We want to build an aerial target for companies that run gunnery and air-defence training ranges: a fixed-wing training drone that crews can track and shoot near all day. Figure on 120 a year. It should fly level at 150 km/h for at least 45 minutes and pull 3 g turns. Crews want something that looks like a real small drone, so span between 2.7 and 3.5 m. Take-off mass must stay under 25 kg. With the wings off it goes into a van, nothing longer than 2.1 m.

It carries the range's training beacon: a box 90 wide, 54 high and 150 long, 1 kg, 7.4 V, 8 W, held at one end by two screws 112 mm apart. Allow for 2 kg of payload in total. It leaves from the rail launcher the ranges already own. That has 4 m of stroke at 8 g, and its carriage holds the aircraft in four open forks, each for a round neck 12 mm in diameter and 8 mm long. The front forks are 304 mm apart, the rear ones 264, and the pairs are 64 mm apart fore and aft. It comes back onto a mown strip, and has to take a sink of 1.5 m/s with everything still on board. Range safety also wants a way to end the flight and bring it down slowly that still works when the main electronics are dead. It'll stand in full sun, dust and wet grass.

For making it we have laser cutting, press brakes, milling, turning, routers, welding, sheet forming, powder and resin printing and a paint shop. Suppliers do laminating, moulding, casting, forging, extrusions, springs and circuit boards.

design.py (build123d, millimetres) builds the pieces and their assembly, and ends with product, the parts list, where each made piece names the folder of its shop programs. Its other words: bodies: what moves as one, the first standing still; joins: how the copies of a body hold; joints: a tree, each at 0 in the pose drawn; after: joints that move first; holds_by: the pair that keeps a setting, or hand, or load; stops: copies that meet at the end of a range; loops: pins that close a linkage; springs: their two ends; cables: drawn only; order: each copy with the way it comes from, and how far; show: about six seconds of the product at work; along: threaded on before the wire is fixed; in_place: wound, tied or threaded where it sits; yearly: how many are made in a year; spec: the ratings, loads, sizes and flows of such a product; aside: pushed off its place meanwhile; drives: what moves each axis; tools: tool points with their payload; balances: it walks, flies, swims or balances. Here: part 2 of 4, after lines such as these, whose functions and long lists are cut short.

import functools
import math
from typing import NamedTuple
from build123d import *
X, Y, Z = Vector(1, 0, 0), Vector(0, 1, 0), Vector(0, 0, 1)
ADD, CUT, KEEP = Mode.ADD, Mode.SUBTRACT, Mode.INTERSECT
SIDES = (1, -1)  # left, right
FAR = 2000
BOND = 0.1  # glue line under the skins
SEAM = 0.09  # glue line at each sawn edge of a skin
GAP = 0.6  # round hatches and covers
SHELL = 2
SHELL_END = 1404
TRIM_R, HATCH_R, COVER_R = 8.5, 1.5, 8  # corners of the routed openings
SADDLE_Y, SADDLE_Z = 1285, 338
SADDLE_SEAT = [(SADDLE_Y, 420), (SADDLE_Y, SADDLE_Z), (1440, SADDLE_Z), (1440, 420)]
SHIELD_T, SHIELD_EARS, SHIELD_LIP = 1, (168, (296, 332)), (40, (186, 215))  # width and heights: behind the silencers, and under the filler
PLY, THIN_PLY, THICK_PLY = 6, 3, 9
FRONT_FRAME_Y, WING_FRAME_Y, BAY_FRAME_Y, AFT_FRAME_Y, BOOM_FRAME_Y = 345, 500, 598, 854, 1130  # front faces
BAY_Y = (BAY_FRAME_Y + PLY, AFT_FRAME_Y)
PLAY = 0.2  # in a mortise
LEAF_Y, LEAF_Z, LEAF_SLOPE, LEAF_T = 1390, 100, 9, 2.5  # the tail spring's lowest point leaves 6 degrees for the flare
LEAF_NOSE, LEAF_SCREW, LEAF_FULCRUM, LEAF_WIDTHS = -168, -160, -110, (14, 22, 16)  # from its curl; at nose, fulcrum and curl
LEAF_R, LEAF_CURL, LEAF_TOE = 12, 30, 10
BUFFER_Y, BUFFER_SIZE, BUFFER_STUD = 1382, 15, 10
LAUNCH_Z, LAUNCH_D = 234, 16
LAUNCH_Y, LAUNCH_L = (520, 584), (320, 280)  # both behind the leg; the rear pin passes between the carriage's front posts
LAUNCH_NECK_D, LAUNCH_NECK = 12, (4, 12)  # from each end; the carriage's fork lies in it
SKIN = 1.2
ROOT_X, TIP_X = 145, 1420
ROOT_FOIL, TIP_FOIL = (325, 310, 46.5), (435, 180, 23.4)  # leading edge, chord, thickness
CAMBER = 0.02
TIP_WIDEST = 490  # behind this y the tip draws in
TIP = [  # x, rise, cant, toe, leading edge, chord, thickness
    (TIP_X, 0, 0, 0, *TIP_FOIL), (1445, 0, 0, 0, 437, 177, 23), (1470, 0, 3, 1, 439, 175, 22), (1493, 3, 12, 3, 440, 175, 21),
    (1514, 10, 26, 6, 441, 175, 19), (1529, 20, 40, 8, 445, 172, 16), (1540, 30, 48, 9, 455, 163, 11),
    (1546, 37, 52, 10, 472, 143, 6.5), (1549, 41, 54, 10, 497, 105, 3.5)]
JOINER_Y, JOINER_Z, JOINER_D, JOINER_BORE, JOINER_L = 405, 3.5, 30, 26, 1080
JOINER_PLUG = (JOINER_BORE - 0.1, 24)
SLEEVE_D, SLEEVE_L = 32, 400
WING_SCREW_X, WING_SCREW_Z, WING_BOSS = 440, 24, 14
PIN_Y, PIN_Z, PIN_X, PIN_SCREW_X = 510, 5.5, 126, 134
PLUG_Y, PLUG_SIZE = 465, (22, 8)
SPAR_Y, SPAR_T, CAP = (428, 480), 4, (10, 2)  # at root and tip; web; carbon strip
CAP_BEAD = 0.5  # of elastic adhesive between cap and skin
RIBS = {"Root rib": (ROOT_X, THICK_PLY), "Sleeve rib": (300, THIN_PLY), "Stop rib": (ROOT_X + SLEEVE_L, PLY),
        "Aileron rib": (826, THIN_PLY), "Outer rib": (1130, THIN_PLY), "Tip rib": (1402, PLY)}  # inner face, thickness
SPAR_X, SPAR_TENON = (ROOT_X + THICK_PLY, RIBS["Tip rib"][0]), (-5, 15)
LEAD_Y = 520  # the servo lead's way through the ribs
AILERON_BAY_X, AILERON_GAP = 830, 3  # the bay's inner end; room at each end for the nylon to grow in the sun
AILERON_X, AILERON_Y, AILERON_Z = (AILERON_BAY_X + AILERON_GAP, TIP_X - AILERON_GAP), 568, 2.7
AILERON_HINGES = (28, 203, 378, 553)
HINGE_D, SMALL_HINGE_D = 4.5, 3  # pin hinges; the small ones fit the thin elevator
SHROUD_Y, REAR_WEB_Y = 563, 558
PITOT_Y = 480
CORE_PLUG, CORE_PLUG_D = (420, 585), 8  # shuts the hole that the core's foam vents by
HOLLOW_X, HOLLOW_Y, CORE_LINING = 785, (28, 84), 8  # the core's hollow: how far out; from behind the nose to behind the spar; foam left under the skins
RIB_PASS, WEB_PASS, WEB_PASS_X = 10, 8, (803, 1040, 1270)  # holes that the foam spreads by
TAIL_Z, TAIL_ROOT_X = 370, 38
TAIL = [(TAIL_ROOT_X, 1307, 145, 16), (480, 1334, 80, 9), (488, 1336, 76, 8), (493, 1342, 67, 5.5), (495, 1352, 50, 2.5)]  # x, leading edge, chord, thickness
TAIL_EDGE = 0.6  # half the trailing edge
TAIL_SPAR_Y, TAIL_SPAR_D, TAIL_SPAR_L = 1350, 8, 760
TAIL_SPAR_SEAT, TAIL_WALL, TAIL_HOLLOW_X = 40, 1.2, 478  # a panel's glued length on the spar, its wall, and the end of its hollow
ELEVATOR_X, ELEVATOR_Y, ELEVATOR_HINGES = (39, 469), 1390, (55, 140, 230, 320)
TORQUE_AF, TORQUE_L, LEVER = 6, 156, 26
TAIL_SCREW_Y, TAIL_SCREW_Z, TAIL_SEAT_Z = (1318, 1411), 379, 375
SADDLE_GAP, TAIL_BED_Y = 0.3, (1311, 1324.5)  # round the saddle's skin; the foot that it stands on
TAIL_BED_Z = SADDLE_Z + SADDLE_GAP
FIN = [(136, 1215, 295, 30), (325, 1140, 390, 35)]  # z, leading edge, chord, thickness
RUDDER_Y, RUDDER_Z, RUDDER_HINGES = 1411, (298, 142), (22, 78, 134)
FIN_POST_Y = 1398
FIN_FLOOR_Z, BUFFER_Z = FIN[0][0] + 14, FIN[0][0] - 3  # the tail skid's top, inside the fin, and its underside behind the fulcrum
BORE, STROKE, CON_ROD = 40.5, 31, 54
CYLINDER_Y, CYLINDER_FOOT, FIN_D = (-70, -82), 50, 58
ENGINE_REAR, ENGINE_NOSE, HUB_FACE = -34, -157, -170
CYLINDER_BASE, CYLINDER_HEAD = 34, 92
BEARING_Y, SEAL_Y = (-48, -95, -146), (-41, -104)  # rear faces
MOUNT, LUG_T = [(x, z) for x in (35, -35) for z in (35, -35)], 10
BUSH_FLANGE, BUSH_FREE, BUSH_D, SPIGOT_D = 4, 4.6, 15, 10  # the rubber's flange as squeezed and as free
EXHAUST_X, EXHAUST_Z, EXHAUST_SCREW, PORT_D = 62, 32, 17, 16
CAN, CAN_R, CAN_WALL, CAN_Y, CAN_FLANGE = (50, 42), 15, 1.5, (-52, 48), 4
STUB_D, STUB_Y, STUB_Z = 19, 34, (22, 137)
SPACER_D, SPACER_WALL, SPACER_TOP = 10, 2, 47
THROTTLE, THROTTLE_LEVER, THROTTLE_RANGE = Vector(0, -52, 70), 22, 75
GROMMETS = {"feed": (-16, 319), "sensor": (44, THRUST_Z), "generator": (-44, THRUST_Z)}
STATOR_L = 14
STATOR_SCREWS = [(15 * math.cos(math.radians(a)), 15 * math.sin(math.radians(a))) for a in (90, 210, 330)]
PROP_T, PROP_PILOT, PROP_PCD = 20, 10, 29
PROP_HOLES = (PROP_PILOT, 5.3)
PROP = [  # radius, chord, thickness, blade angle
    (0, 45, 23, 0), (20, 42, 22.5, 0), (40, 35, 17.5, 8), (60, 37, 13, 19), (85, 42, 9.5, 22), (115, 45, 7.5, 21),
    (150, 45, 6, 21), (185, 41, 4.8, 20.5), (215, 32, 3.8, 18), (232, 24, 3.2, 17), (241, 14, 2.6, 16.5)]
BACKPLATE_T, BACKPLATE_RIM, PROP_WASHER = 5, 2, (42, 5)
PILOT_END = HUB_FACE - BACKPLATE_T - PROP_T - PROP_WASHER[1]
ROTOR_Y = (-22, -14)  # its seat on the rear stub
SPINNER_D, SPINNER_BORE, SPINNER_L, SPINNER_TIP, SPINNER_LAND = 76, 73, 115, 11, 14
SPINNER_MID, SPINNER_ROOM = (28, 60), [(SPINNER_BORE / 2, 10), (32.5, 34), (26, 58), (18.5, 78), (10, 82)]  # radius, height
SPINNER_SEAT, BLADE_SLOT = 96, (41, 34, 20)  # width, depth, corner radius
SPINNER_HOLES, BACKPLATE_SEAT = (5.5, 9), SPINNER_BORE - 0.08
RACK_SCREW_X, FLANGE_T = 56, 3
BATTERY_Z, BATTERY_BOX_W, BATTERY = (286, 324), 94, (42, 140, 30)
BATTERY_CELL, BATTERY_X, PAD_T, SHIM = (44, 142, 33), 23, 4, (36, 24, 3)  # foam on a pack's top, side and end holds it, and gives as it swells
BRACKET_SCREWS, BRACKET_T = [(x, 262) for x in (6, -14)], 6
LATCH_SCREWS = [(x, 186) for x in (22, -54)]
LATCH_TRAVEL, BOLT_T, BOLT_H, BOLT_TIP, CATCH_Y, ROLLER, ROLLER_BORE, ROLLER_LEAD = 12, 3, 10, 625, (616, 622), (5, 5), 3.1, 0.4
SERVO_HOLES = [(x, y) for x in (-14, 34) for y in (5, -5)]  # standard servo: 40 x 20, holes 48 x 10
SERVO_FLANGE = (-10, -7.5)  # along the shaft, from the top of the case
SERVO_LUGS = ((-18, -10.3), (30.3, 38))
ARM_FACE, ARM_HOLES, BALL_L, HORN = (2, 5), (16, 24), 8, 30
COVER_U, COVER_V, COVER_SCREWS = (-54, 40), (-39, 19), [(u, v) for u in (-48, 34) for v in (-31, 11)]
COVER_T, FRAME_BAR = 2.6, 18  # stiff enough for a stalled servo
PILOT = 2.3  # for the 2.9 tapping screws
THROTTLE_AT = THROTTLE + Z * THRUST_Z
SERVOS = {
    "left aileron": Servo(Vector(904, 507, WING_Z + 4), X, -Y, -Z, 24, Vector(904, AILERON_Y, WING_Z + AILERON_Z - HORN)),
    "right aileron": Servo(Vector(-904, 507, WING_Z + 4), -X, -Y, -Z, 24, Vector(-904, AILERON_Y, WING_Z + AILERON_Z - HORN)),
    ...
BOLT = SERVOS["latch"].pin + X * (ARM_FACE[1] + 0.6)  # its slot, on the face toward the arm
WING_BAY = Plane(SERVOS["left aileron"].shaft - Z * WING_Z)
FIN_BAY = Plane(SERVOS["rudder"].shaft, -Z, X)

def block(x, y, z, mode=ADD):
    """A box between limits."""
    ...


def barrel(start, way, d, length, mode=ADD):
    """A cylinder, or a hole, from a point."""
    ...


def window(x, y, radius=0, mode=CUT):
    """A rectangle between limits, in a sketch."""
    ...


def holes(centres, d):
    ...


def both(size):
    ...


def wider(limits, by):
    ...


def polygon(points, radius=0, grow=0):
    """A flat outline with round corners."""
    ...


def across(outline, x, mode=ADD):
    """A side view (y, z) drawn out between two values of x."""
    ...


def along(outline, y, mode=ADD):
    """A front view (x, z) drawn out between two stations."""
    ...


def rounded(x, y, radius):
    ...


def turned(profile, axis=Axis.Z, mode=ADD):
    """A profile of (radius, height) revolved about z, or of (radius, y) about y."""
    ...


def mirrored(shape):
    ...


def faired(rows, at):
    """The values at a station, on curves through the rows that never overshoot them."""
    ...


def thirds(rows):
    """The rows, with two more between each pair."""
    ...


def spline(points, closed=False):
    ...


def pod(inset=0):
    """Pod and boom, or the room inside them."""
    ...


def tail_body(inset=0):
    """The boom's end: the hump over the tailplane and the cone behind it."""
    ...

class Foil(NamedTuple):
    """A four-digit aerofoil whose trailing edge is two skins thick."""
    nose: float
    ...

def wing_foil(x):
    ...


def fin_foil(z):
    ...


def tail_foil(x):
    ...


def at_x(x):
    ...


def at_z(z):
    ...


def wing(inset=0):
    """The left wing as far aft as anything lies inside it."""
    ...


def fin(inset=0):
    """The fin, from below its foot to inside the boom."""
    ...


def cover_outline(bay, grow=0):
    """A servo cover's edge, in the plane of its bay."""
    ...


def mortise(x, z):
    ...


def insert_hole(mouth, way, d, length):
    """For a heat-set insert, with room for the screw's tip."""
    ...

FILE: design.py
def launch_pin(length):
    """It passes through both cheeks, and has a neck outside each flank."""
    with BuildPart() as pin:
        neck, body, (collar, shoulder) = LAUNCH_NECK_D / 2, LAUNCH_D / 2, LAUNCH_NECK
        end = [(0, 0), (body - 0.5, 0), (body, 0.5), (body, collar), (neck, collar), (neck, shoulder), (body, shoulder)]
        turned([(r, way * (length / 2 - depth)) for way in SIDES for r, depth in end[::way]])
    return pin.part


def make_long_launch_pin():
    return launch_pin(LAUNCH_L[0])


def make_launch_pin():
    return launch_pin(LAUNCH_L[1])


# ================================================================ wing
def skin_section(x, up):
    """Across one skin, from the seam at the nose to the seam at the trailing edge."""
    inner, outer = ([Vector(x, *p) for p in wing_foil(x).side(up, inset)] for inset in (SKIN, 0))
    outer[-1] = inner[-1] + Z * up * SKIN
    return Wire([spline(inner), Edge.make_line(inner[-1], outer[-1]), spline(outer), Edge.make_line(outer[0], inner[0])])


def skin_openings(up, side):
    """What is routed out of a left skin, in plan."""
    with BuildSketch() as openings:
        window((AILERON_BAY_X, TIP_X + 6), (SHROUD_Y, 632), 1.5, ADD)
        if up > 0:
            with Locations((WING_SCREW_X, JOINER_Y)):
                Circle(WING_BOSS / 2 + 0.3)
            with Locations(CORE_PLUG):
                Circle(CORE_PLUG_D / 2 + 0.25)
        else:
            window([WING_BAY.origin.X + u for u in wider(COVER_U, GAP)], [WING_BAY.origin.Y + v for v in wider(COVER_V, GAP)], COVER_R + GAP, ADD)
            if side > 0:
                x = sum(RIBS["Stop rib"])
                window((x - 1, x + 7), wider((PITOT_Y, PITOT_Y), 9), 2, ADD)
    return openings.sketch


def skin(up, side):
    with BuildPart() as half:
        add(Solid.make_loft([skin_section(x, up) for x in (ROOT_X + SEAM, TIP_X - SEAM)], ruled=True))
        block((0, FAR), (0, FAR), (up * SEAM, up * 100), KEEP)
        extrude(skin_openings(up, side), amount=50, both=True, mode=CUT)
    return half.part if side > 0 else mirrored(half.part)


def make_left_upper_skin():
    return skin(1, 1)


def make_left_lower_skin():
    return skin(-1, 1)


def make_right_upper_skin():
    return skin(1, -1)


def make_right_lower_skin():
    return skin(-1, -1)


def spar_y(x):
    return SPAR_Y[0] + (SPAR_Y[1] - SPAR_Y[0]) * (x - ROOT_X) / (TIP_X - ROOT_X)


def cap_z(x, up):
    """The face of the spar's web that a cap lies on."""
    ends = [up * (min(up * wing_foil(at).height(spar_y(at) + edge, up, SKIN + BOND + CAP_BEAD) for edge in both(CAP[0])) - CAP[1]) for at in SPAR_X]
    return ends[0] + (ends[1] - ends[0]) * (x - SPAR_X[0]) / (SPAR_X[1] - SPAR_X[0])


SPAR_SWEEP = math.atan2(SPAR_Y[1] - SPAR_Y[0], TIP_X - ROOT_X)
CAP_L = 1247


@functools.cache
def make_spar_web():
    """Half-lapped with the ribs and tenoned into the root rib; x runs along it from there."""
    run = lambda x: (x - SPAR_X[0]) / math.cos(SPAR_SWEEP)
    with BuildPart() as web:
        with BuildSketch():
            root, tip = SPAR_X[0] + 0.1, SPAR_X[1] - 0.1
            add(polygon([(run(x), cap_z(x, up)) for x, up in ((root, -1), (tip, -1), (tip, 1), (root, 1))]))
            window((PLAY - THICK_PLY, 1), SPAR_TENON, mode=ADD)
            for x, thickness in list(RIBS.values())[1:-1]:
                window(wider((run(x), run(x + thickness)), 0.15), (JOINER_Z, 50))
            holes([(run(x), JOINER_Z) for x in WEB_PASS_X], WEB_PASS)
        extrude(amount=SPAR_T)
    return web.part


@functools.cache
def make_spar_cap():
    with BuildPart() as cap:
        Box(CAP_L, *CAP, align=(Align.CENTER, Align.CENTER, Align.MIN))
    return cap.part


@functools.cache
def make_cap_bead():
    """In the sun the skin's ends grow 0.4 past the carbon; this spreads the load of that over 120 of its length, at under 2 MPa."""
    with BuildPart() as bead:
        block(both(CAP_L), both(CAP[0]), (CAP[1], CAP[1] + CAP_BEAD))
    return bead.part


def rib_pass(x):
    return wing_foil(x).nose + 20, 1.5


def rib(name):
    x, thickness = RIBS[name]
    foil, spar = wing_foil(x + thickness), spar_y(x + thickness / 2)
    with BuildPart() as plate:
        with BuildSketch():
            add(Face(foil.wire(Vector, SKIN + BOND, 0.9)))
            if x > AILERON_X[0]:
                window((REAR_WEB_Y - PLY, FAR), both(FAR))
            if x < ROOT_X + SLEEVE_L:
                holes([(JOINER_Y, JOINER_Z)], SLEEVE_D + PLAY)
            if name == "Root rib":
                holes([(PIN_Y, PIN_Z)], 8.1)
                mortise((spar_y(x) - SPAR_T / 2, spar_y(x) + SPAR_T + 0.5), SPAR_TENON)  # wide enough for the laser
                mortise(wider((PLUG_Y, PLUG_Y), PLUG_SIZE[0] / 2), wider((PIN_Z, PIN_Z), PLUG_SIZE[1] / 2))
            elif name != "Tip rib":
                window(wider((spar, spar), SPAR_T / 2 + 0.2), (-50, JOINER_Z))
                for up in SIDES:
                    window(wider((spar, spar), CAP[0] / 2 + 0.3), (cap_z(x + thickness, up) - up * 0.05, up * 50))
                holes([(LEAD_Y, PIN_Z - 1)], 12)
                holes([rib_pass(x)], RIB_PASS)
        extrude(amount=thickness)
    return plate.part


@functools.cache
def make_root_rib():
    return rib("Root rib")


@functools.cache
def make_sleeve_rib():
    return rib("Sleeve rib")


@functools.cache
def make_stop_rib():
    return rib("Stop rib")


@functools.cache
def make_aileron_rib():
    return rib("Aileron rib")


@functools.cache
def make_outer_rib():
    return rib("Outer rib")


@functools.cache
def make_tip_rib():
    return rib("Tip rib")


@functools.cache
def make_rear_web():
    """Closes the wing ahead of the aileron and takes its hinges."""
    with BuildPart() as web:
        with BuildSketch():
            stations = [sum(RIBS["Aileron rib"]), 1030, 1230, TIP_X]
            edges = [[(x, wing_foil(x).height(REAR_WEB_Y, up, SKIN + BOND)) for x in stations[::up]] for up in SIDES]
            add(polygon(edges[0] + edges[1]))
            holes([(AILERON_X[0] + u, AILERON_Z) for u in AILERON_HINGES], HINGE_D + BOND)
        extrude(amount=PLY)
    return web.part


@functools.cache
def make_left_screw_block():
    """Hands the lift from the spar's web to the sleeve, and seats the wing screw."""
    ends = wider((WING_SCREW_X, WING_SCREW_X), 20)
    ahead_of_spar = lambda by: [(x, spar_y(x) - by) for x in ends]
    with BuildPart() as tie:
        extrude(polygon([(x, JOINER_Y - 24) for x in ends[::-1]] + ahead_of_spar(SPAR_T / 2 + BOND / 2)), amount=40, both=True)
        add(wing(SKIN + BOND), mode=KEEP)
        for up in SIDES:  # rebates for the caps
            extrude(Plane.XY.offset(cap_z(ends[1], up) - up * BOND) * polygon(ahead_of_spar(CAP[0] / 2 + BOND) + ahead_of_spar(0)[::-1]), amount=up * 10, mode=CUT)
        barrel((WING_SCREW_X, JOINER_Y, WING_SCREW_Z), -Z, WING_BOSS, 10)
        barrel((ends[0], JOINER_Y, JOINER_Z), X, SLEEVE_D + PLAY, ends[1] - ends[0], CUT)
        barrel((WING_SCREW_X, JOINER_Y, JOINER_Z), Z, 6.6, 30, CUT)
    return tie.part


def make_right_screw_block():
    return mirrored(make_left_screw_block())


@functools.cache
def hollow_section(x):
    foil, ends = wing_foil(x), (wing_foil(x).nose + HOLLOW_Y[0], spar_y(x) + HOLLOW_Y[1])
    stations = [ends[0] + (ends[1] - ends[0]) * k / 6 for k in range(7)]
    top, bottom = ([Vector(x, y, foil.height(y, up, SKIN + CORE_LINING)) for y in stations[::up]] for up in SIDES)
    return Wire([spline(top), Edge.make_line(top[-1], bottom[0]), spline(bottom), Edge.make_line(bottom[-1], top[0])])


def make_left_wing_core():
    """Rigid foam, poured as the wing is closed in its jig: it backs the skins and their seams, so that they bear 13 MPa, where sun and a turn at 3 g make 8.
    Paper formers keep it hollow inboard, and keep the servo's bay, the probe's pocket and the leads' way free; they are left out"""
    ends, ribs = (SPAR_X[0] + BOND, SPAR_X[1] - BOND), list(RIBS.values())[1:-1]
    from_spar = lambda x, y: polygon([(x[0], spar_y(x[0])), (x[1], spar_y(x[1])), (x[1], y), (x[0], y)])
    with BuildSketch() as taken:
        window((RIBS["Aileron rib"][0] - BOND, FAR), (REAR_WEB_Y - PLY - BOND, FAR), mode=ADD)
        for x, thickness in ribs:
            foil = wing_foil(x + thickness)
            window(wider((x, x + thickness), BOND), (0, foil.nose + 0.9 * foil.chord + 1), mode=ADD)
        add(polygon([(x, spar_y(x) + way * (SPAR_T / 2 + BOND)) for way in SIDES for x in (ROOT_X, TIP_X)[::way]]))
        add(from_spar(wider((WING_SCREW_X, WING_SCREW_X), 20 + BOND), JOINER_Y - 24 - BOND))
        add(from_spar((RIBS["Aileron rib"][0], WING_BAY.origin.X + COVER_U[1] + 9), WING_BAY.origin.Y + COVER_V[1] + FRAME_BAR + 1))
    with BuildPart() as core:
        add(Solid.make_loft([wing_foil(x).wire(at_x(x), SKIN + BOND, 0.96) for x in ends], ruled=True))
        add(Solid.make_loft([hollow_section(x) for x in (ROOT_X, HOLLOW_X)], ruled=True), mode=CUT)
        extrude(taken.sketch, amount=50, both=True, mode=CUT)
        for up in SIDES:
            with Locations(WING.inverse() * cap_place(1, up)):
                block(both(CAP_L + 4), wider(both(CAP[0]), BOND), (-BOND, 8), CUT)
        for x, thickness in ribs:
            barrel((x - 1, *rib_pass(x)), X, RIB_PASS - PLAY, thickness + 2)
        for x in WEB_PASS_X:
            way = Vector(-math.sin(SPAR_SWEEP), math.cos(SPAR_SWEEP))
            barrel(Vector(x, spar_y(x), JOINER_Z) - way * SPAR_T, way, WEB_PASS - PLAY, 2 * SPAR_T)
        barrel((ROOT_X, JOINER_Y, JOINER_Z), X, SLEEVE_D + PLAY, SLEEVE_L, CUT)
        barrel((ROOT_X, PIN_Y, PIN_Z), X, 8 + PLAY, 12, CUT)
        block((ROOT_X, ROOT_X + 50), wider((PLUG_Y, PLUG_Y), PLUG_SIZE[0] / 2 + 2), wider((PIN_Z, PIN_Z), 8), CUT)
        block((sum(RIBS["Stop rib"]), sum(RIBS["Stop rib"]) + 10), wider((PITOT_Y, PITOT_Y), 10), (-50, 15), CUT)
        bend, plug = Vector(RIBS["Sleeve rib"][0] - 14, LEAD_Y, PIN_Z - 1), Vector(ROOT_X + 40, PLUG_Y, PIN_Z)
        barrel(bend - X * 8, X, 12, RIBS["Aileron rib"][0] - bend.X + 10, CUT)
        barrel(plug, bend - plug, 14, (bend - plug).length + 3, CUT)
        for u in AILERON_HINGES:
            barrel((AILERON_X[0] + u, AILERON_Y, AILERON_Z), -Y, HINGE_D + PLAY, 25, CUT)
        barrel(core_plug_seat().origin + Z, -core_plug_seat().z_dir, CORE_PLUG_D + 1, 5, CUT)
    return core.part


def make_right_wing_core():
    return mirrored(make_left_wing_core())


def core_plug_seat(side=1):
    x, y = CORE_PLUG
    height = lambda dx, dy: wing_foil(x + dx).height(y + dy)
    return Plane((side * x, y, height(0, 0) + BOND), z_dir=(side * (height(-1, 0) - height(1, 0)), height(0, -1) - height(0, 1), 2))


@functools.cache
def make_core_plug():
    with BuildPart() as plug:
        turned([(0, -3.5), (CORE_PLUG_D / 2, -3.5), (CORE_PLUG_D / 2, 0), (5.5, 0), (5.5, 0.5), (3.5, 1), (0, 1)])
    return plug.part


@functools.cache
def make_left_wing_tip():
    def canted(x, rise, cant, toe):
        cant, toe = math.radians(cant), math.radians(toe)
        return lambda y, z: Vector(x - z * math.sin(cant) - (y - TIP_WIDEST) * math.tan(toe), y, rise + z * math.cos(cant))

    with BuildPart() as spigot:
        block((sum(RIBS["Tip rib"]), TIP_X + 1), (TIP_FOIL[0] + 6, REAR_WEB_Y - PLY - 1), both(60))
        add(Solid.make_loft([wing_foil(TIP_X).wire(at_x(x), SKIN + BOND, 0.85) for x in (TIP_X - 20, TIP_X + 2)]), mode=KEEP)
    with BuildPart() as tip:
        add(Solid.make_loft([Foil(*row[4:], CAMBER).wire(canted(*row[:4])) for row in thirds(TIP)]))
        add(spigot.part)
        add(Solid.make_loft([Foil(*row[4:], CAMBER).wire(canted(max(row[0], TIP_X + 3), *row[1:4]), 1.4, 0.8) for row in thirds(TIP)[:15]]), mode=CUT)
        across(rounded((TIP_FOIL[0] + 20, REAR_WEB_Y - 20), (-3, 8), 4), (TIP_X - 20, TIP_X + 5), CUT)
    return tip.part


def make_right_wing_tip():
    return mirrored(make_left_wing_tip())


@functools.cache
def make_joiner_plug():
    """Gives the carbon joiner a thread for the wing screw."""
    with BuildPart() as plug:
        Cylinder(JOINER_PLUG[0] / 2, JOINER_PLUG[1])
        chamfer(plug.edges().filter_by(GeomType.CIRCLE), 0.5)
        barrel(X * -15, X, 6, 30, CUT)
    return plug.part


@functools.cache
def tube(outside, bore, length, screws=()):
    """Along x, from 0."""
    with BuildPart() as part:
        barrel((0, 0, 0), X, outside, length)
        barrel((0, 0, 0), X, bore, length, CUT)
        for x in screws:
            barrel((x, 0, 0), Z, 6.6, outside, CUT)
    return part.part


# ================================================================ control surfaces
def flap_section(x, radius, chord, drop, edge):
    """A round nose about the hinge line, and flat flanks to the trailing edge."""
    tail = Vector(x, chord - edge, drop)
    lean = math.asin((radius - edge) / math.hypot(tail.Y, drop))
    flanks = [Vector(0, math.cos(a), math.sin(a)) for a in (math.atan2(drop, tail.Y) + up * (math.pi / 2 - lean) for up in SIDES)]
    nose, rear = [X * x + n * radius for n in flanks], [tail + n * edge for n in flanks]
    return Wire([Edge.make_three_point_arc(nose[0], (x, -radius, 0), nose[1]), Edge.make_line(nose[1], rear[1]),
                 Edge.make_three_point_arc(rear[1], tail + Y * edge, rear[0]), Edge.make_line(rear[0], nose[0])])


def flap(span, ends, drop, edge, hinges, d, swing, horn=None):
    """x runs along the hinge line. ends: nose radius and chord. It is hollow but for the seats of hinges and horn."""
    with BuildPart() as room:
        share, radius = (0.82, 1.1) if horn else (0.7, 0.3)
        add(Solid.make_loft([flap_section(x, r - 1, share * chord, share * drop, radius) for x, (r, chord) in zip((1.2, span - 1.2), ends)], ruled=True))
        for x in hinges:
            block((x - 6, x + 6), (-20, 19 if horn else 15), both(40), CUT)
        block(*(((horn - 5, horn + 8), (-20, 29)) if horn else ((0, TORQUE_L / 2 - ELEVATOR_X[0]), (-20, 7))), both(40), CUT)
    with BuildPart() as surface:
        add(Solid.make_loft([flap_section(x, *end, drop, edge) for x, end in zip((0, span), ends)], ruled=True))
        add(room.part, mode=CUT)
        if horn:
            for x, way in ((0, X), (span, -X)):  # powder leaves by these
                barrel((x, 4, 0), way, 6, 3, CUT)
            block((horn - 0.1, horn + 3.1), (5.9, 26.1), (-20, 1), CUT)
        half, floor = 0.8 * d, knuckle_depth(d)
        spread = half + 15 * math.tan(math.radians(swing))
        for x in hinges:
            across(polygon([(floor, -half), (floor, half), (0, half), (-15, spread), (-15, -spread), (0, -half)]), wider((x, x), half + PLAY), CUT)
            barrel((x, 0, 0), Y, d + BOND, 17, CUT)
    return surface.part


@functools.cache
def make_left_aileron():
    foils = [wing_foil(x) for x in AILERON_X]
    ends = [((f.height(AILERON_Y) - f.height(AILERON_Y, -1)) / 2 - 0.1, f.nose + f.chord - AILERON_Y) for f in foils]
    horn = SERVOS["left aileron"].eye.X + ARM_FACE[0] - AILERON_X[0]
    return flap(AILERON_X[1] - AILERON_X[0], ends, -AILERON_Z, SKIN, AILERON_HINGES, HINGE_D, 24, horn)


def make_right_aileron():
    return mirrored(make_left_aileron())


def make_rudder():
    ends = [(f.height(RUDDER_Y), f.nose + f.chord - RUDDER_Y) for f in map(fin_foil, RUDDER_Z)]
    horn = RUDDER_Z[0] - SERVOS["rudder"].eye.Z + ARM_FACE[0]
    return flap(RUDDER_Z[0] - RUDDER_Z[1], ends, 0, 1.2, RUDDER_HINGES, HINGE_D, 29, horn)


def hexagon(across_flats):
    with BuildSketch() as section:
        RegularPolygon(across_flats / 2, 6, major_radius=False)
    return section.sketch


@functools.cache
def make_elevator():
    """Either half."""
    ends = [(f.height(ELEVATOR_Y), f.nose + f.chord - ELEVATOR_Y) for f in map(tail_foil, ELEVATOR_X)]
    with BuildPart() as half:
        add(flap(ELEVATOR_X[1] - ELEVATOR_X[0], ends, 0, TAIL_EDGE, ELEVATOR_HINGES, SMALL_HINGE_D, 24))
        across(hexagon(TORQUE_AF + 0.2), (0, TORQUE_L / 2 - ELEVATOR_X[0] + 0.5), CUT)
        across(rounded((12, 24), both(4.4), 2), (0, 3), CUT)  # powder leaves by this
    return half.part


def make_torque_rod():
    with BuildPart() as rod:
        across(hexagon(TORQUE_AF), both(TORQUE_L))
    return rod.part


def make_elevator_lever():
    with BuildPart() as lever:
        with BuildSketch():
            Circle(6.5)
            add(polygon([(-6, 0), (-4.5, -LEVER), (4.5, -LEVER), (6, 0)]))
            with Locations((0, -LEVER)):
                Circle(4.5)
            add(hexagon(TORQUE_AF + 0.1), mode=CUT)
            holes([(0, -LEVER)], 3.1)
        extrude(amount=3)
    return lever.part


@functools.cache
def make_horn():
    """Its foot is glued into the surface; its eye stands under the hinge line."""
    with BuildPart() as horn:
        with BuildSketch():
            add(polygon([(6, 1), (6, -12), (-3.6, -HORN + 2.7), (3.2, -HORN - 3.1), (26, -9), (26, 1)]))
            with Locations((0, -HORN)):
                Circle(4.6)
            holes([(0, -HORN)], 3.1)
        extrude(amount=3)
    return horn.part


def servo_lugs(reach):
    """Two posts under a servo's flanges, in the servo's own frame; reach: their extent across it."""
    for x in SERVO_LUGS:
        block(x, reach, (SERVO_FLANGE[0] - 9, SERVO_FLANGE[0]))
    for x, y in SERVO_HOLES:
        barrel((x, y, SERVO_FLANGE[0]), -Z, PILOT, 9, CUT)


def lugs_for(name, reach):
    with BuildPart() as lugs:
        servo_lugs(reach)
    return lugs.part.moved(SERVOS[name].place)


def wing_cover_seats():
    at = WING_BAY.origin
    return [Vector(u, v, round(wing_foil(at.X + u).height(at.Y + v, -1) - at.Z - 0.5, 1)) for u, v in COVER_SCREWS]


def fin_cover_seats():
    at = FIN_BAY.origin
    return [Vector(u, v, round(-fin_foil(at.Z - u).height(at.Y + v) - at.X - 0.5, 1)) for u, v in COVER_SCREWS]


def servo_cover(body, wall, bay, seats):
    """A flush cover that carries the servo: x along the hinge, y aft, z inward."""
    inside = lambda inset: body(inset).moved(bay.location.inverse())
    with BuildPart() as lugs:
        servo_lugs((-10, 30))
    with BuildPart() as cover:
        extrude(cover_outline(Plane.XY), amount=-40)
        add(inside(0), mode=KEEP)
        add(inside(COVER_T), mode=CUT)
        add(lugs.part.moved(Plane((0, 0, 0), -Y, X).location) & inside(wall / 2))
        for seat in seats:
            barrel(seat, Z, 7, 1.1)
            barrel(seat, Z, 3.2, 5, CUT)
        extrude(rounded(wider(ARM_FACE, 1), (-15.5, 15.5), 2), amount=-40, mode=CUT)
    return cover.part


def servo_frame(body, wall, bay):
    """Glued inside the skin; the cover lies in its rebate and is screwed to it."""
    with BuildPart() as rebate:
        extrude(cover_outline(Plane.XY, GAP), amount=-40)
        add(body(COVER_T).moved(bay.location.inverse()), mode=CUT)
    with BuildPart() as frame:
        block(wider(COVER_U, 8), (COVER_V[0], COVER_V[1] + FRAME_BAR), (-40, -2))
        block(wider(COVER_U, -12), (-60, COVER_V[1] + GAP + 0.4), both(100), CUT)
        add(body(wall + BOND).moved(bay.location.inverse()), mode=KEEP)
        add(rebate.part, mode=CUT)
        for u, v in COVER_SCREWS:
            barrel((u, v, 0), -Z, PILOT, 40, CUT)
    return frame.part


@functools.cache
def make_left_servo_cover():
    return servo_cover(wing, SKIN, WING_BAY, wing_cover_seats())


def make_right_servo_cover():
    return mirrored(make_left_servo_cover())


@functools.cache
def make_left_servo_frame():
    return servo_frame(wing, SKIN, WING_BAY)


def make_right_servo_frame():
    return mirrored(make_left_servo_frame())


def make_fin_servo_cover():
    return servo_cover(fin, SHELL, FIN_BAY, fin_cover_seats())


def make_fin_servo_frame():
    return servo_frame(fin, SHELL, FIN_BAY)

# ================================================================ tail
@functools.cache
def make_tailplane_panel():
    """Either side; hollow ahead of the spar and behind it, but for the hinges' seats.
    It is glued to the spar in the seat at its root only and slides on the rest, so that it grows in the sun as the elevator does."""
    def cove(end, ahead=0):
        edge = [(x, ELEVATOR_Y - tail_foil(x).height(ELEVATOR_Y) - 0.8 - ahead) for x in (0, end)]
        return polygon([*edge, (end, FAR), (0, FAR)])

    with BuildPart() as room:
        add(Solid.make_loft([tail_foil(x).wire(at_x(x), TAIL_WALL, 0.7) for x in (TAIL_ROOT_X - 1, TAIL_HOLLOW_X)], ruled=True))
        block((0, TAIL_SPAR_L / 2 + 6), wider((TAIL_SPAR_Y, TAIL_SPAR_Y), TAIL_SPAR_D / 2 + 1.5), both(40), CUT)
        extrude(cove(TAIL[1][0], TAIL_WALL), amount=20, both=True, mode=CUT)
        for u in ELEVATOR_HINGES:
            block(wider([ELEVATOR_X[0] + u] * 2, 4), (ELEVATOR_Y - 15, FAR), both(40), CUT)
    with BuildPart() as panel:
        add(Solid.make_loft([Foil(*row[1:], skin=TAIL_EDGE).wire(at_x(row[0])) for row in TAIL], ruled=True))
        extrude(cove(ELEVATOR_X[1] + 1), amount=20, both=True, mode=CUT)
        add(room.part, mode=CUT)
        barrel((TAIL_ROOT_X, TAIL_SPAR_Y, 0), X, TAIL_SPAR_D + PLAY, TAIL_SPAR_SEAT, CUT)
        barrel((TAIL_SPAR_L / 2 + 8, TAIL_SPAR_Y, 0), -X, TAIL_SPAR_D + 2 * PLAY, TAIL_SPAR_L / 2 + 8 - TAIL_ROOT_X - TAIL_SPAR_SEAT, CUT)
        for u in ELEVATOR_HINGES:
            barrel((ELEVATOR_X[0] + u, ELEVATOR_Y, 0), -Y, SMALL_HINGE_D + BOND, 25, CUT)
    return panel.part


TONGUE = (both(22), (SHELL_END - 4, TAIL_SCREW_Y[1] + 9), (TAIL_SEAT_Z, 420))  # of the saddle, on the tail cone


def make_tail_saddle():
    """The tailplane's middle. It closes the top of the boom and carries the elevator servo; its bulkhead stands on the tail seat, 72 wide."""
    servo = SERVOS["elevator"]
    with BuildPart() as extent:
        across(polygon([*SADDLE_SEAT[:2], (SHELL_END + 20, SADDLE_Z), (SHELL_END + 20, 420)], TRIM_R, -SADDLE_GAP), both(100))
        block(both(200), (SHELL_END - SADDLE_GAP, FAR), both(FAR), CUT)
        block(*TONGUE)
    with BuildPart() as inner:
        add(lugs_for("elevator", (-10, 60)))
        face, walls = servo.shaft.X + SERVO_FLANGE[0], [servo.shaft.Y + sum(lug) / 2 for lug in SERVO_LUGS]
        for y in walls:  # these brace the servo's posts
            block((-TAIL_ROOT_X, face), wider((y, y), 1.5), (SADDLE_Z + 3, 420))
        block((face - 3, face), walls, (SADDLE_Z + 3, 420))
        barrel((-TAIL_ROOT_X, TAIL_SPAR_Y, TAIL_Z), X, TAIL_SPAR_D + 3, 2 * TAIL_ROOT_X)
        block(both(200), TAIL_BED_Y, (TAIL_BED_Z, TAIL_BED_Z + 3))
        block(both(200), wider(TAIL_SCREW_Y[:1], 2), (TAIL_BED_Z, 420))
        barrel((0, TAIL_SCREW_Y[0], TAIL_BED_Z), Z, 12, 60)
        barrel((0, TAIL_SCREW_Y[0], TAIL_SEAT_Z - 2), Z, 15, 20)
        block(*TONGUE)
    with BuildPart() as stubs:
        add(Solid.make_loft([tail_foil(TAIL_ROOT_X).wire(lambda y, z: Vector(x, y, TAIL_Z + z)) for x in (-TAIL_ROOT_X, TAIL_ROOT_X)]))
        block(both(200), (ELEVATOR_Y - 7.3, FAR), both(FAR), CUT)
    with BuildPart() as saddle:
        add(extent.part & tail_body())
        add(stubs.part)
        add(tail_body(SHELL), mode=CUT)
        add(inner.part & tail_body(SHELL / 2))
        barrel((-TAIL_ROOT_X, TAIL_SPAR_Y, TAIL_Z), X, TAIL_SPAR_D + PLAY, 2 * TAIL_ROOT_X, CUT)
        across(rounded((ELEVATOR_Y - 4.5, FAR), wider((TAIL_Z, TAIL_Z), 4.5), 4), both(100), CUT)  # the torque rod comes in from behind
        for eye in (servo.pin, servo.eye):  # for the key
            across(rounded(wider((eye.Y, eye.Y), 4), (300, eye.Z + 4), 3.9), (20, 60), CUT)
        for y in TAIL_SCREW_Y:
            barrel((0, y, TAIL_BED_Z), Z, 5.5, 60, CUT)
            barrel((0, y, TAIL_SCREW_Z), Z, 10.5, 20, CUT)
    return saddle.part


def make_tail_seat():
    """A bulkhead in the boom; the front tailplane screw draws the saddle down on its flat top."""
    y = TAIL_SCREW_Y[0]
    with BuildPart() as seat:
        block(both(200), (y - 14, TAIL_BED_Y[1]), (306, TAIL_BED_Z))
        add(pod(SHELL + BOND), mode=KEEP)
        for side in SIDES:
            barrel((side * 17, y - 20, 324), Y, 16, 40, CUT)
        insert_hole((0, y, TAIL_BED_Z), -Z, 5, 12)
    return seat.part


def make_tail_cone():
    y = TAIL_SCREW_Y[1]
    with BuildPart() as spigot:
        block(both(200), (SHELL_END - 5, SHELL_END), (308, SADDLE_Z - 4))
        add(pod(SHELL + BOND), mode=KEEP)
        add(pod(2 * SHELL), mode=CUT)
    with BuildPart() as inner:
        block(both(200), (SHELL_END, SHELL_END + 3), both(FAR))
        block(wider(TONGUE[0], 2), (SHELL_END, TONGUE[1][1] + 3), (TAIL_SEAT_Z - 16, 420))
    with BuildPart() as cone:
        add(tail_body())
        block(both(200), (0, SHELL_END), both(FAR), CUT)
        add(tail_body(1.5), mode=CUT)
        add(inner.part & tail_body(0.7))
        add(spigot.part)
        along(rounded((-26, 26), (316, 354), 14), (SHELL_END - 10, SHELL_END + 4), CUT)
        block(wider(TONGUE[0], 0.3), wider(TONGUE[1], 0.3), TONGUE[2], CUT)
        insert_hole((0, y, TAIL_SEAT_Z), -Z, 5, 12)
    return cone.part


def leaf_plane():
    """The tail spring's underside, from the start of its curl."""
    way, up = (Vector(0, math.cos(a), math.sin(a)) for a in map(math.radians, (-LEAF_SLOPE, 90 - LEAF_SLOPE)))
    return Plane(Vector(0, LEAF_Y, LEAF_Z + LEAF_R + LEAF_T) - up * (LEAF_R + LEAF_T), way, up)


def leaf_plan(end=0):
    """Widest at the fulcrum; flat, up to this x."""
    stations = list(zip((LEAF_NOSE, LEAF_FULCRUM, 0), LEAF_WIDTHS)) + [(end, LEAF_WIDTHS[2])] * (end > 0)
    return [(u, way * width / 2) for way in SIDES for u, width in stations[::way]]


def make_tail_skid():
    """Closes the fin's foot. The tail spring lies in its channel and bends about the channel's end."""
    foot, nose, chord, thick = FIN[0]
    fulcrum = leaf_plane().from_local_coords((LEAF_FULCRUM, 0, LEAF_T))
    with BuildPart() as pocket:
        block(both(40), (nose + 30, BUFFER_Y - 8), (foot + 1, FIN_FLOOR_Z))
        add(fin(SHELL + 2.5), mode=KEEP)
    with BuildPart() as spigot:
        block(both(40), (0, FIN_POST_Y), (foot - 1, FIN_FLOOR_Z))
        add(fin(SHELL + BOND), mode=KEEP)
    with BuildPart() as skid:
        steps = ((foot, 0, 1), (foot - 10, 3, 0.99), (foot - 20, 8, 0.96))  # height, set back, share of the thickness
        add(Solid.make_loft([Foil(nose + back, chord - back, thick * share, skin=SHELL).wire(at_z(z)) for z, back, share in thirds(steps)]))
        block(both(100), (SHELL_END, FAR), both(FAR), CUT)
        across(polygon([(fulcrum.Y, 0), (fulcrum.Y, fulcrum.Z), (fulcrum.Y + 40, BUFFER_Z), (FAR, BUFFER_Z), (FAR, 0)]), both(100), CUT)
        with Locations(leaf_plane().location):
            block((-200, 0), both(100), (-50, 0), CUT)
        extrude(leaf_plane() * polygon(leaf_plan(), grow=PLAY), amount=LEAF_T, mode=CUT)
        add(spigot.part)
        add(pocket.part, mode=CUT)
        insert_hole(leaf_plane().from_local_coords((LEAF_SCREW, 0, LEAF_T)), leaf_plane().z_dir, 5, 12)
        insert_hole((0, BUFFER_Y, BUFFER_Z), Z, 4, BUFFER_STUD)
    return skid.part


def leaf_outline(end):
    with BuildSketch() as outline:
        add(polygon(leaf_plan(end)))
        fillet(outline.vertices().group_by(Axis.X)[0], 6)
        holes([(LEAF_SCREW, 0)], 5.5)
    return outline.sketch


def make_tail_spring():
    """It gives 16 at 125 N, and then lies on its buffer; 3 J take it 6 further, to 830 MPa, with 380 N on its screw and its toe 10 under the rudder."""
    curl = Axis((0, 0, LEAF_R + LEAF_T), -Y)
    with BuildPart() as leaf:
        extrude(leaf_outline(0), amount=LEAF_T)
        section = Plane.YZ * rounded(both(LEAF_WIDTHS[2]), (0, LEAF_T), 0)
        revolve(section, curl, LEAF_CURL)
        extrude(section.rotate(curl, LEAF_CURL), amount=LEAF_TOE)
    return leaf.part


# ================================================================ engine: bought as one unit, from the thrust line at the firewall
THROW = STROKE / 2
CRANK_ROOM = (CYLINDER_Y[0] + 13, CYLINDER_Y[1] - 13)
CARB_FOOT = 46


def make_crankcase():
    with BuildPart() as case:
        turned([(0, ENGINE_REAR), (27, ENGINE_REAR), (33, -46), (33, -106), (24, -122), (20, ENGINE_NOSE), (0, ENGINE_NOSE)], Axis.Y)
        for side, y in zip(SIDES, CYLINDER_Y):
            across(rounded(wider((y, y), CYLINDER_FOOT / 2), both(CYLINDER_FOOT), 7), sorted((0, side * CYLINDER_BASE)))
        with BuildSketch(mode=Mode.PRIVATE) as spider:
            for angle in (45, -45):
                SlotCenterToCenter(2 * math.hypot(*MOUNT[0]), 15, rotation=angle)
            holes(MOUNT, 6.4)
        along(spider.sketch, (ENGINE_REAR - LUG_T, ENGINE_REAR))
        rib = extrude(polygon([(20, -104), (32, -104), (20.5, -152), (10, -152)]), amount=1.5, both=True, mode=Mode.PRIVATE)
        add([rib.rotate(Axis.Y, angle) for angle in range(45, 360, 90)])
        extrude(rounded(both(34), wider((THROTTLE.Y, THROTTLE.Y), 17), 5), amount=CARB_FOOT)  # reed block
        block((-6, 6), (ENGINE_NOSE, ENGINE_NOSE + 14), (15, 29))  # Hall sensor
        barrel((0, ENGINE_REAR, 0), -Y, 15.4, ENGINE_REAR - ENGINE_NOSE, CUT)
        barrel((0, CRANK_ROOM[0], 0), -Y, 56, CRANK_ROOM[0] - CRANK_ROOM[1], CUT)
        for y in BEARING_Y:
            barrel((0, y, 0), -Y, 32, 9, CUT)
        for y in SEAL_Y:
            barrel((0, y, 0), -Y, 26, 7, CUT)
        for side, y in zip(SIDES, CYLINDER_Y):
            barrel((side * 18, y, 0), X * side, BORE + 0.5, 20, CUT)
        barrel((0, THROTTLE.Y, CARB_FOOT), (0, -0.75, -1), 16, 34, CUT)  # intake
        for x, z in STATOR_SCREWS:
            barrel((x, ENGINE_REAR, z), -Y, 4, 6.8, CUT)
    return case.part


@functools.cache
def make_cylinder():
    """Along x from the crankshaft, with its head cast on."""
    with BuildPart() as cylinder:
        across(rounded(both(CYLINDER_FOOT), both(CYLINDER_FOOT), 7), (CYLINDER_BASE, CYLINDER_BASE + 5))
        barrel((CYLINDER_BASE, 0, 0), X, 47, CYLINDER_HEAD - CYLINDER_BASE)
        for k in range(9):
            barrel((46 + 5.5 * k, 0, 0), X, FIN_D, 2)
        for z in (-23, -17.5, -12, 12, 17.5, 23):
            block((CYLINDER_HEAD, CYLINDER_HEAD + 6), both(math.sqrt(FIN_D ** 2 - 4 * z * z) - 6), (z - 1, z + 1))
        for y in both(38):
            for z in both(38):
                barrel((CYLINDER_BASE + 5, y, z), X, 8.5, 5)  # base screws
        extrude(rounded(wider((EXHAUST_X, EXHAUST_X), 11), both(48), 6), amount=EXHAUST_Z)
        barrel((CYLINDER_BASE, 0, 0), X, BORE, THROW + CON_ROD + 18 - CYLINDER_BASE, CUT)
        barrel((CYLINDER_HEAD, 0, 0), -X, 10, 8, CUT)
        barrel((EXHAUST_X, 0, 0), Z, PORT_D, EXHAUST_Z, CUT)
        for y in both(2 * EXHAUST_SCREW):
            barrel((EXHAUST_X, y, EXHAUST_Z), -Z, 5, 14, CUT)
    return cylinder.part


def shaft_flat(mode, play=0):
    """The flat that drives the generator."""
    block((-8, 8), ROTOR_Y, (4 + play, 8), mode)


def make_crankshaft():
    pilot = PROP_PILOT / 2 - 0.03
    with BuildPart() as crank:
        turned([(0, -5), (4, -5), (4, -14.5), (5, -14.5), (5, -22), (7.5, -22), (7.5, CRANK_ROOM[0] - 1), (0, CRANK_ROOM[0] - 1)], Axis.Y)
        shaft_flat(CUT)
        turned([(0, CRANK_ROOM[1] + 1), (7.5, CRANK_ROOM[1] + 1), (7.5, ENGINE_NOSE - 1), (21, ENGINE_NOSE - 1), (21, HUB_FACE), (pilot, HUB_FACE),
                (pilot, PILOT_END + 0.6), (pilot - 0.6, PILOT_END), (0, PILOT_END)], Axis.Y)
        for side, y in zip(SIDES, CYLINDER_Y):
            with BuildSketch() as web:
                Circle(21)
                with Locations((side * THROW, 0)):
                    Circle(9.5)
            along(web.sketch, sorted((y + side * 3.6, y + side * 12)))
            barrel((side * THROW, y - 4, 0), Y, 14, 8)
            barrel((0, y + side * 12, 0), Y * side, 20, 1)  # shoulder for the main bearing
        with BuildSketch() as middle:
            SlotCenterToCenter(STROKE, 19)
        along(middle.sketch, (CYLINDER_Y[1] + 3.6, CYLINDER_Y[0] - 3.6))
        for x, z in PROP_SCREWS:
            barrel((x, HUB_FACE, z), Y, 5, 12, CUT)
        barrel((0, PILOT_END, 0), Y, 5, 18, CUT)
    return crank.part


@functools.cache
def make_connecting_rod():
    """From the crank pin along x."""
    with BuildPart() as rod:
        with BuildSketch() as outline:
            Circle(10)
            with Locations((CON_ROD, 0)):
                Circle(7.5)
            add(polygon([(0, -6), (CON_ROD, -4), (CON_ROD, 4), (0, 6)]))
            holes([(0, 0)], 14.06)
            holes([(CON_ROD, 0)], 10.06)
        along(outline.sketch, both(7))
    return rod.part


@functools.cache
def make_piston():
    """With its pin and the grooves of its two rings."""
    with BuildPart() as piston:
        barrel(X * -12, X, BORE - 0.08, 27)
        for x in (8.5, 11.5):
            with Locations(Plane.YZ.offset(x).location):
                Torus(BORE / 2, 0.7, mode=CUT)
        barrel(X * -12, X, 34, 22, CUT)
        for side in SIDES:
            barrel(Y * side * 3.6, Y * side, 15, 14)
        barrel(Y * -4, Y, 10, 8)
    return piston.part


@functools.cache
def ring(bore, outside, width):
    with BuildPart() as part:
        Cylinder(outside / 2, width, align=(Align.CENTER, Align.CENTER, Align.MIN))
        Cylinder(bore / 2, width, align=(Align.CENTER, Align.CENTER, Align.MIN), mode=CUT)
    return part.part


def make_carburettor():
    """About the throttle shaft."""
    foot = CARB_FOOT - THROTTLE.Z
    with BuildPart() as carb:
        extrude(Plane.XY.offset(foot) * rounded(both(26), both(30), 3), amount=12 - foot)
        turned([(0, 12), (11, 12), (11, 19), (14.5, 22), (14.5, 26), (0, 26)])  # the dust filter is clamped on its rim
        block((-19, -13), (-11, 11), (-22, -6))  # pump cover
        barrel((-8, 15, -14), Y, 4, 7)  # fuel nipple
        for z in (-14, -5):
            barrel((-5, -15, z), -Y, 5, 6)  # needles, set from the front
        turned([(0, foot), (8, foot), (8, 17), (13, 26), (0, 26)], mode=CUT)
        barrel(X * -13, X, 5.06, 26, CUT)
    return carb.part


def make_dust_filter():
    """On the carburettor's mouth, about the throttle shaft. 10 litres of air a second pass its 64 cm2 of foam at 1.6 m/s."""
    with BuildPart() as dust_filter:
        turned([(14.5, 22), (17, 22), (17, 28), (26, 28), (26, 54), (0, 54), (0, 46), (18, 46), (18, 30), (13, 30), (13, 26), (14.5, 26)])
    return dust_filter.part


def make_throttle_shaft():
    """Butterfly, shaft and lever, at idle."""
    servo = SERVOS["throttle"]
    eye = servo.eye - THROTTLE_AT
    with BuildPart() as shaft:
        barrel(X * -15, X, 5, eye.X + 15 + ARM_FACE[1])
        barrel(X * -15, X, 8, 1.9)
        barrel(X * 13.1, X, 9, 2)  # return spring
        barrel(Z * -0.4, Z, 15.7, 0.8)
        with BuildSketch() as lever:
            SlotCenterPoint((eye.Y / 2, eye.Z / 2), (eye.Y, eye.Z), 8)
            holes([(eye.Y, eye.Z)], 3)
        across(lever.sketch, [eye.X + x for x in ARM_FACE])
    return shaft.part


@functools.cache
def make_spark_plug():
    with BuildPart() as plug:
        turned([(0, -6), (5, -6), (5, 0), (7, 0), (7, 3), (4, 9), (4, 24), (0, 24)])
        extrude(Plane.XY.offset(3) * hexagon(14), amount=6)
    return plug.part


@functools.cache
def make_plug_cap():
    with BuildPart() as cap:
        turned([(3.85, 10), (8.5, 10), (8.5, 33), (5.5, 36.5), (0, 36.5), (0, 24), (3.85, 24)])
        barrel((0, 0, 30), X, 10, 22)
    return cap.part


def make_generator_stator():
    with BuildPart() as stator:
        barrel((0, ENGINE_REAR, 0), Y, 44, 5)
        block((GROMMETS["generator"][0], 0), (ENGINE_REAR, ENGINE_REAR + 3), both(10))  # a closed duct takes the lead out past the rotor's rim
        barrel((GROMMETS["generator"][0], ENGINE_REAR, 0), Y, 10, 8)
        with BuildSketch() as core:
            Circle(20)
            with PolarLocations(22, 12):
                Rectangle(7, 8)
        along(core.sketch, (ENGINE_REAR + 5, ENGINE_REAR + STATOR_L))
        barrel((0, ENGINE_REAR, 0), Y, 20, STATOR_L, CUT)
        for x, z in STATOR_SCREWS:
            barrel((x, ENGINE_REAR, z), Y, 4.5, 20, CUT)
    return stator.part


def make_generator_rotor():
    with BuildPart() as rotor:
        turned([(0, -14), (30, -14), (31, -15), (31, -29), (26.4, -29), (26.4, -17), (9, -17), (9, -22), (0, -22)], Axis.Y)
        with BuildPart(mode=CUT):
            barrel(Y * -22, Y, 10.04, 8)
            shaft_flat(CUT, 0.02)
        for k in range(6):
            barrel((20 * math.cos(k * math.tau / 6), -17, 20 * math.sin(k * math.tau / 6)), Y, 8, 3, CUT)
    return rotor.part


# ================================================================ engine mount, silencers, propeller
STANDOFF_L = -ENGINE_REAR - BUSH_FLANGE - SHIELD_T
SPIGOT_L, SPIGOT_EDGE = SHIELD_T + THICK_PLY + 2 * BUSH_FLANGE, 0.2
STANDOFF_BORE, STANDOFF_D, STANDOFF_COLLAR, STANDOFF_FLARE = 6.4, 15, 20, (10, 3)  # the flare from the collar's face


@functools.cache
def make_standoff():
    """The bolt clamps its spigot, not the rubber: 9 kN put 225 MPa on its end. z runs from the engine aft."""
    with BuildPart() as standoff:
        end, (bore, body, collar, spigot) = STANDOFF_L + SPIGOT_L, (d / 2 for d in (STANDOFF_BORE, STANDOFF_D, STANDOFF_COLLAR, SPIGOT_D))
        turned([(bore, 0), (body - 0.5, 0), (body, 0.5), (body, STANDOFF_L - STANDOFF_FLARE[0]), (collar, STANDOFF_L - STANDOFF_FLARE[1]), (collar, STANDOFF_L),
                (spigot, STANDOFF_L), (spigot, end - SPIGOT_EDGE), (spigot - SPIGOT_EDGE, end), (bore, end)])
    return standoff.part


@functools.cache
def make_isolator():
    with BuildPart() as bush:
        bore = SPIGOT_D / 2 - 0.15
        turned([(bore, -4), (BUSH_D / 2, -4), (BUSH_D / 2, 0), (10, 0), (10, BUSH_FREE), (bore, BUSH_FREE)])
    return bush.part


@functools.cache
def make_grommet():
    with BuildPart() as grommet:
        turned([(3.5, -1.5), (6.5, -1.5), (6.5, 0), (5, 0), (5, THICK_PLY), (6.5, THICK_PLY), (6.5, THICK_PLY + 1.5), (3.5, THICK_PLY + 1.5)])
    return grommet.part


@functools.cache
def port_plate(thickness):
    with BuildPart() as plate:
        with BuildSketch():
            RectangleRounded(24, 48, 6)
            holes([(0, 0)], PORT_D)
            holes([(0, y) for y in both(2 * EXHAUST_SCREW)], 5.5)
        extrude(amount=thickness)
    return plate.part


@functools.cache
def make_silencer_flange():
    return port_plate(CAN_FLANGE)


@functools.cache
def make_silencer_can():
    """Its underside is at z = 0, the port at the origin."""
    with BuildPart() as can:
        along(rounded(both(CAN[0]), (0, CAN[1]), CAN_R), CAN_Y)
        along(rounded(wider(both(CAN[0]), -CAN_WALL), (CAN_WALL, CAN[1] - CAN_WALL), CAN_R - CAN_WALL), CAN_Y, CUT)
        barrel((0, 0, 0), Z, PORT_D, 5, CUT)
        barrel((0, STUB_Y, CAN[1]), -Z, STUB_D, 5, CUT)
        for y in both(2 * EXHAUST_SCREW):
            barrel((0, y, 0), Z, SPACER_D, CAN[1], CUT)
    return can.part


@functools.cache
def make_silencer_end():
    with BuildPart() as end:
        extrude(rounded(both(CAN[0]), (0, CAN[1]), CAN_R), amount=CAN_WALL)
    return end.part


@functools.cache
def make_silencer_stub():
    return tube(STUB_D, STUB_D - 2 * CAN_WALL, STUB_Z[1] - STUB_Z[0])


@functools.cache
def make_silencer_spacer():
    return tube(SPACER_D, SPACER_D - 2 * SPACER_WALL, SPACER_TOP - CAN_FLANGE)


PROP_SCREWS = [(PROP_PCD / 2, 0), (0, PROP_PCD / 2), (-PROP_PCD / 2, 0), (0, -PROP_PCD / 2)]


def hub_holes(thickness):
    barrel((0, 0, 0), Z, PROP_HOLES[0], thickness, CUT)
    for x, y in PROP_SCREWS:
        barrel((x, y, 0), Z, PROP_HOLES[1], thickness, CUT)


@functools.cache
def blade():
    """From the middle of the hub along x; z points forward."""
    sections = []
    for k in range(25):
        r = PROP[-1][0] * k / 24
        chord, thick, angle = faired([(-row[0], *row[1:]) for row in PROP[1:2]] + PROP, r)
        foil = min(max((r - 25) / 55, 0), 1)  # from the hub's oval to a cambered blade
        turn, points = math.radians(angle), []
        for j in range(20):
            c, s = math.cos(j * math.tau / 20), math.sin(j * math.tau / 20)
            full = 1 + (1 - foil) * 0.14 * (2 * c * s) ** 2
            u, w = chord / 2 * c * full, thick / 2 * (s * full * (1 + 0.25 * foil * c) + 0.3 * foil * (s * s - 0.5))
            points.append(Vector(r, u * math.cos(turn) - w * math.sin(turn), u * math.sin(turn) + w * math.cos(turn)))
        ways = [(after - before) / 2 for before, after in zip(points[-1:] + points, points[1:] + points[:1])]
        sections.append(Wire([Edge.make_spline([p + Z * PROP_T / 2 for p in points], ways, periodic=True, parameters=list(range(21)), scale=False)]))
    return Solid.make_loft(sections)


def make_propeller():
    """19 x 17 inch, to take the engine's full torque. It turns anticlockwise, seen from the front.
    It stands upright at top dead centre, so that the stopped engine, resting against its compression, holds it about level for the landing."""
    with BuildPart() as propeller:
        with PolarLocations(0, 2):
            add(blade())
        block(both(FAR), both(100), (0, PROP_T), KEEP)
        hub_holes(PROP_T)
    return propeller.part


def make_backplate():
    with BuildPart() as plate:
        seat = BACKPLATE_SEAT / 2
        turned([(0, 0), (SPINNER_D / 2, 0), (SPINNER_D / 2, BACKPLATE_RIM), (seat, BACKPLATE_RIM), (seat, BACKPLATE_T - 0.4), (seat - 0.4, BACKPLATE_T), (0, BACKPLATE_T)])
        hub_holes(BACKPLATE_T)
    return plate.part


def make_prop_washer():
    with BuildPart() as washer:
        r, t = PROP_WASHER[0] / 2, PROP_WASHER[1]
        turned([(0, 0), (r, 0), (r, t - 1), (r - 1, t), (0, t)])
        hub_holes(t)
    return washer.part


def make_spinner():
    with BuildPart() as spinner:
        with BuildSketch(Plane.XZ):
            with BuildLine():
                land, tip = (SPINNER_D / 2, SPINNER_LAND), (SPINNER_TIP / 2, SPINNER_L)
                ThreePointArc(land, SPINNER_MID, tip)
                Polyline(tip, (0, SPINNER_L), (0, SPINNER_ROOM[-1][1]), *SPINNER_ROOM[::-1], (SPINNER_BORE / 2, 0), (SPINNER_D / 2, 0), land)
            make_face()
        revolve(axis=Axis.Z)
        barrel((0, 0, 0), Z, SPINNER_HOLES[0], SPINNER_L, CUT)
        barrel((0, 0, SPINNER_SEAT), Z, SPINNER_HOLES[1], 20, CUT)
        across(rounded(both(BLADE_SLOT[0]), (-40, BLADE_SLOT[1]), BLADE_SLOT[2]), both(100), CUT)
    return spinner.part


# ================================================================ brackets and latch
def make_throttle_bracket():
    servo = SERVOS["throttle"]
    under = servo.shaft.Z - 10.3
    with BuildPart() as bracket:
        block((-21, 13), (THICK_PLY, THICK_PLY + BRACKET_T), (250, 296))
        block((-16, 3), (THICK_PLY, servo.shaft.Y + SERVO_LUGS[1][1]), (under - 6, under))
        block((-6, 3), (THICK_PLY, servo.shaft.Y + SERVO_LUGS[0][0]), (under, 296))
        add(lugs_for("throttle", (-11, 10)))
        for x, z in BRACKET_SCREWS:
            barrel((x, THICK_PLY, z), Y, 4.5, BRACKET_T, CUT)
    return bracket.part


GUIDE_END = CATCH_Y[0] - 0.4  # the catch butts on it, which keeps the shut hatch on its hinge
YOKE = 7  # half the width of the bolt's head


def make_latch_body():
    servo = SERVOS["latch"]
    bolt_x, bolt_z = (BOLT.X, BOLT.X + BOLT_T), wider((BOLT.Z, BOLT.Z), BOLT_H / 2)
    with BuildPart() as body:
        along(rounded((-60, 28), (162, 206), 5), (BAY_Y[0], BAY_Y[0] + FLANGE_T))
        block((-36, -15), (servo.shaft.Y - SERVO_LUGS[1][1], BAY_Y[0]), (servo.shaft.Z + 10.3, servo.shaft.Z + 15))
        add(lugs_for("latch", (-11, 10)))
        block((-24, -15), (servo.shaft.Y - SERVO_LUGS[0][0], BAY_Y[0]), wider((servo.shaft.Z, servo.shaft.Z), 10))
        block(wider(bolt_x, 4), (BOLT.Y + YOKE, GUIDE_END), wider(bolt_z, 3))
        face = BAY_Y[0] + FLANGE_T  # ramps lead the parachute's bag over flange and guide
        across(polygon([(BAY_Y[0], 206), (face, 206), (BAY_Y[0] + 0.8, 216), (BAY_Y[0], 216)]), (-55, 23))
        across(polygon([(face, bolt_z[1] + 3), (GUIDE_END, bolt_z[1] + 3), (face, 206)]), wider(bolt_x, 4))
        block(wider(bolt_x, 0.2), (0, FAR), wider(bolt_z, 0.2), CUT)
        for x, z in LATCH_SCREWS:
            barrel((x, BAY_Y[0], z), Y, 4.5, FLANGE_T, CUT)
    return body.part


def make_latch_bolt():
    """x runs aft from the roller's slot."""
    with BuildPart() as bolt:
        with BuildSketch():
            tip = BOLT_TIP - BOLT.Y
            add(polygon([(0, -BOLT_H / 2), (tip - 1, -BOLT_H / 2), (tip, 1 - BOLT_H / 2), (tip, BOLT_H / 2 - 2), (tip - 3, BOLT_H / 2), (0, BOLT_H / 2)]))
            window((-YOKE, YOKE), (-9, 7), 1, ADD)
            with Locations((0, -0.8)):
                SlotCenterToCenter(2.6, ROLLER[0] + 0.2, rotation=90, mode=CUT)
        extrude(amount=BOLT_T)
    return bolt.part


def make_latch_roller():
    """Clamped to the servo's arm; it slides in the bolt's slot."""
    with BuildPart() as roller:
        bore, outside, length = ROLLER_BORE / 2, ROLLER[0] / 2, ROLLER[1]
        turned([(bore, 0), (outside - ROLLER_LEAD, 0), (outside, ROLLER_LEAD), (outside, length), (bore, length)])
    return roller.part


def rack_flange(z, y):
    along(rounded(both(2 * RACK_SCREW_X + 16), wider(z, 3), 4), (y, y + FLANGE_T))
    for side in SIDES:
        barrel((side * RACK_SCREW_X, y, sum(z) / 2), Y, 4.5, FLANGE_T, CUT)


BATTERY_Y = AFT_FRAME_Y - FLANGE_T


def make_battery_box():
    """Two closed cells, with no screw tip inside them."""
    width, length, high = BATTERY_CELL
    with BuildPart() as box:
        rack_flange(BATTERY_Z, BATTERY_Y)
        along(rounded(both(BATTERY_BOX_W), BATTERY_Z, 4), (BATTERY_Y, BATTERY_Y + length + 2))
        for side in SIDES:
            along(rounded(wider([side * BATTERY_X] * 2, width / 2), wider([sum(BATTERY_Z) / 2] * 2, high / 2), 2), (BATTERY_Y, BATTERY_Y + length), CUT)
            barrel((side * BATTERY_X, BATTERY_Y, sum(BATTERY_Z) / 2), Y, 16, 200, CUT)
    return box.part


@functools.cache
def make_battery_pad():
    with BuildPart() as pad:
        extrude(rounded(both(BATTERY[0] - 10), (10, BATTERY[1] - 10), 4), amount=PAD_T)
    return pad.part


@functools.cache
def make_battery_shim():
    with BuildPart() as shim:
        extrude(rounded(both(SHIM[0]), both(SHIM[1]), 4), amount=SHIM[2])
    return shim.part


def make_battery_lid():
    with BuildPart() as lid:
        with BuildSketch():
            RectangleRounded(2 * RACK_SCREW_X + 16, BATTERY_Z[1] - BATTERY_Z[0], 4)
            holes([(side * RACK_SCREW_X, 0) for side in SIDES], 4.5)
            for side in SIDES:
                window((side * 12, side * 32), (-4, 10), 4)
        extrude(amount=THIN_PLY)
    return lid.part
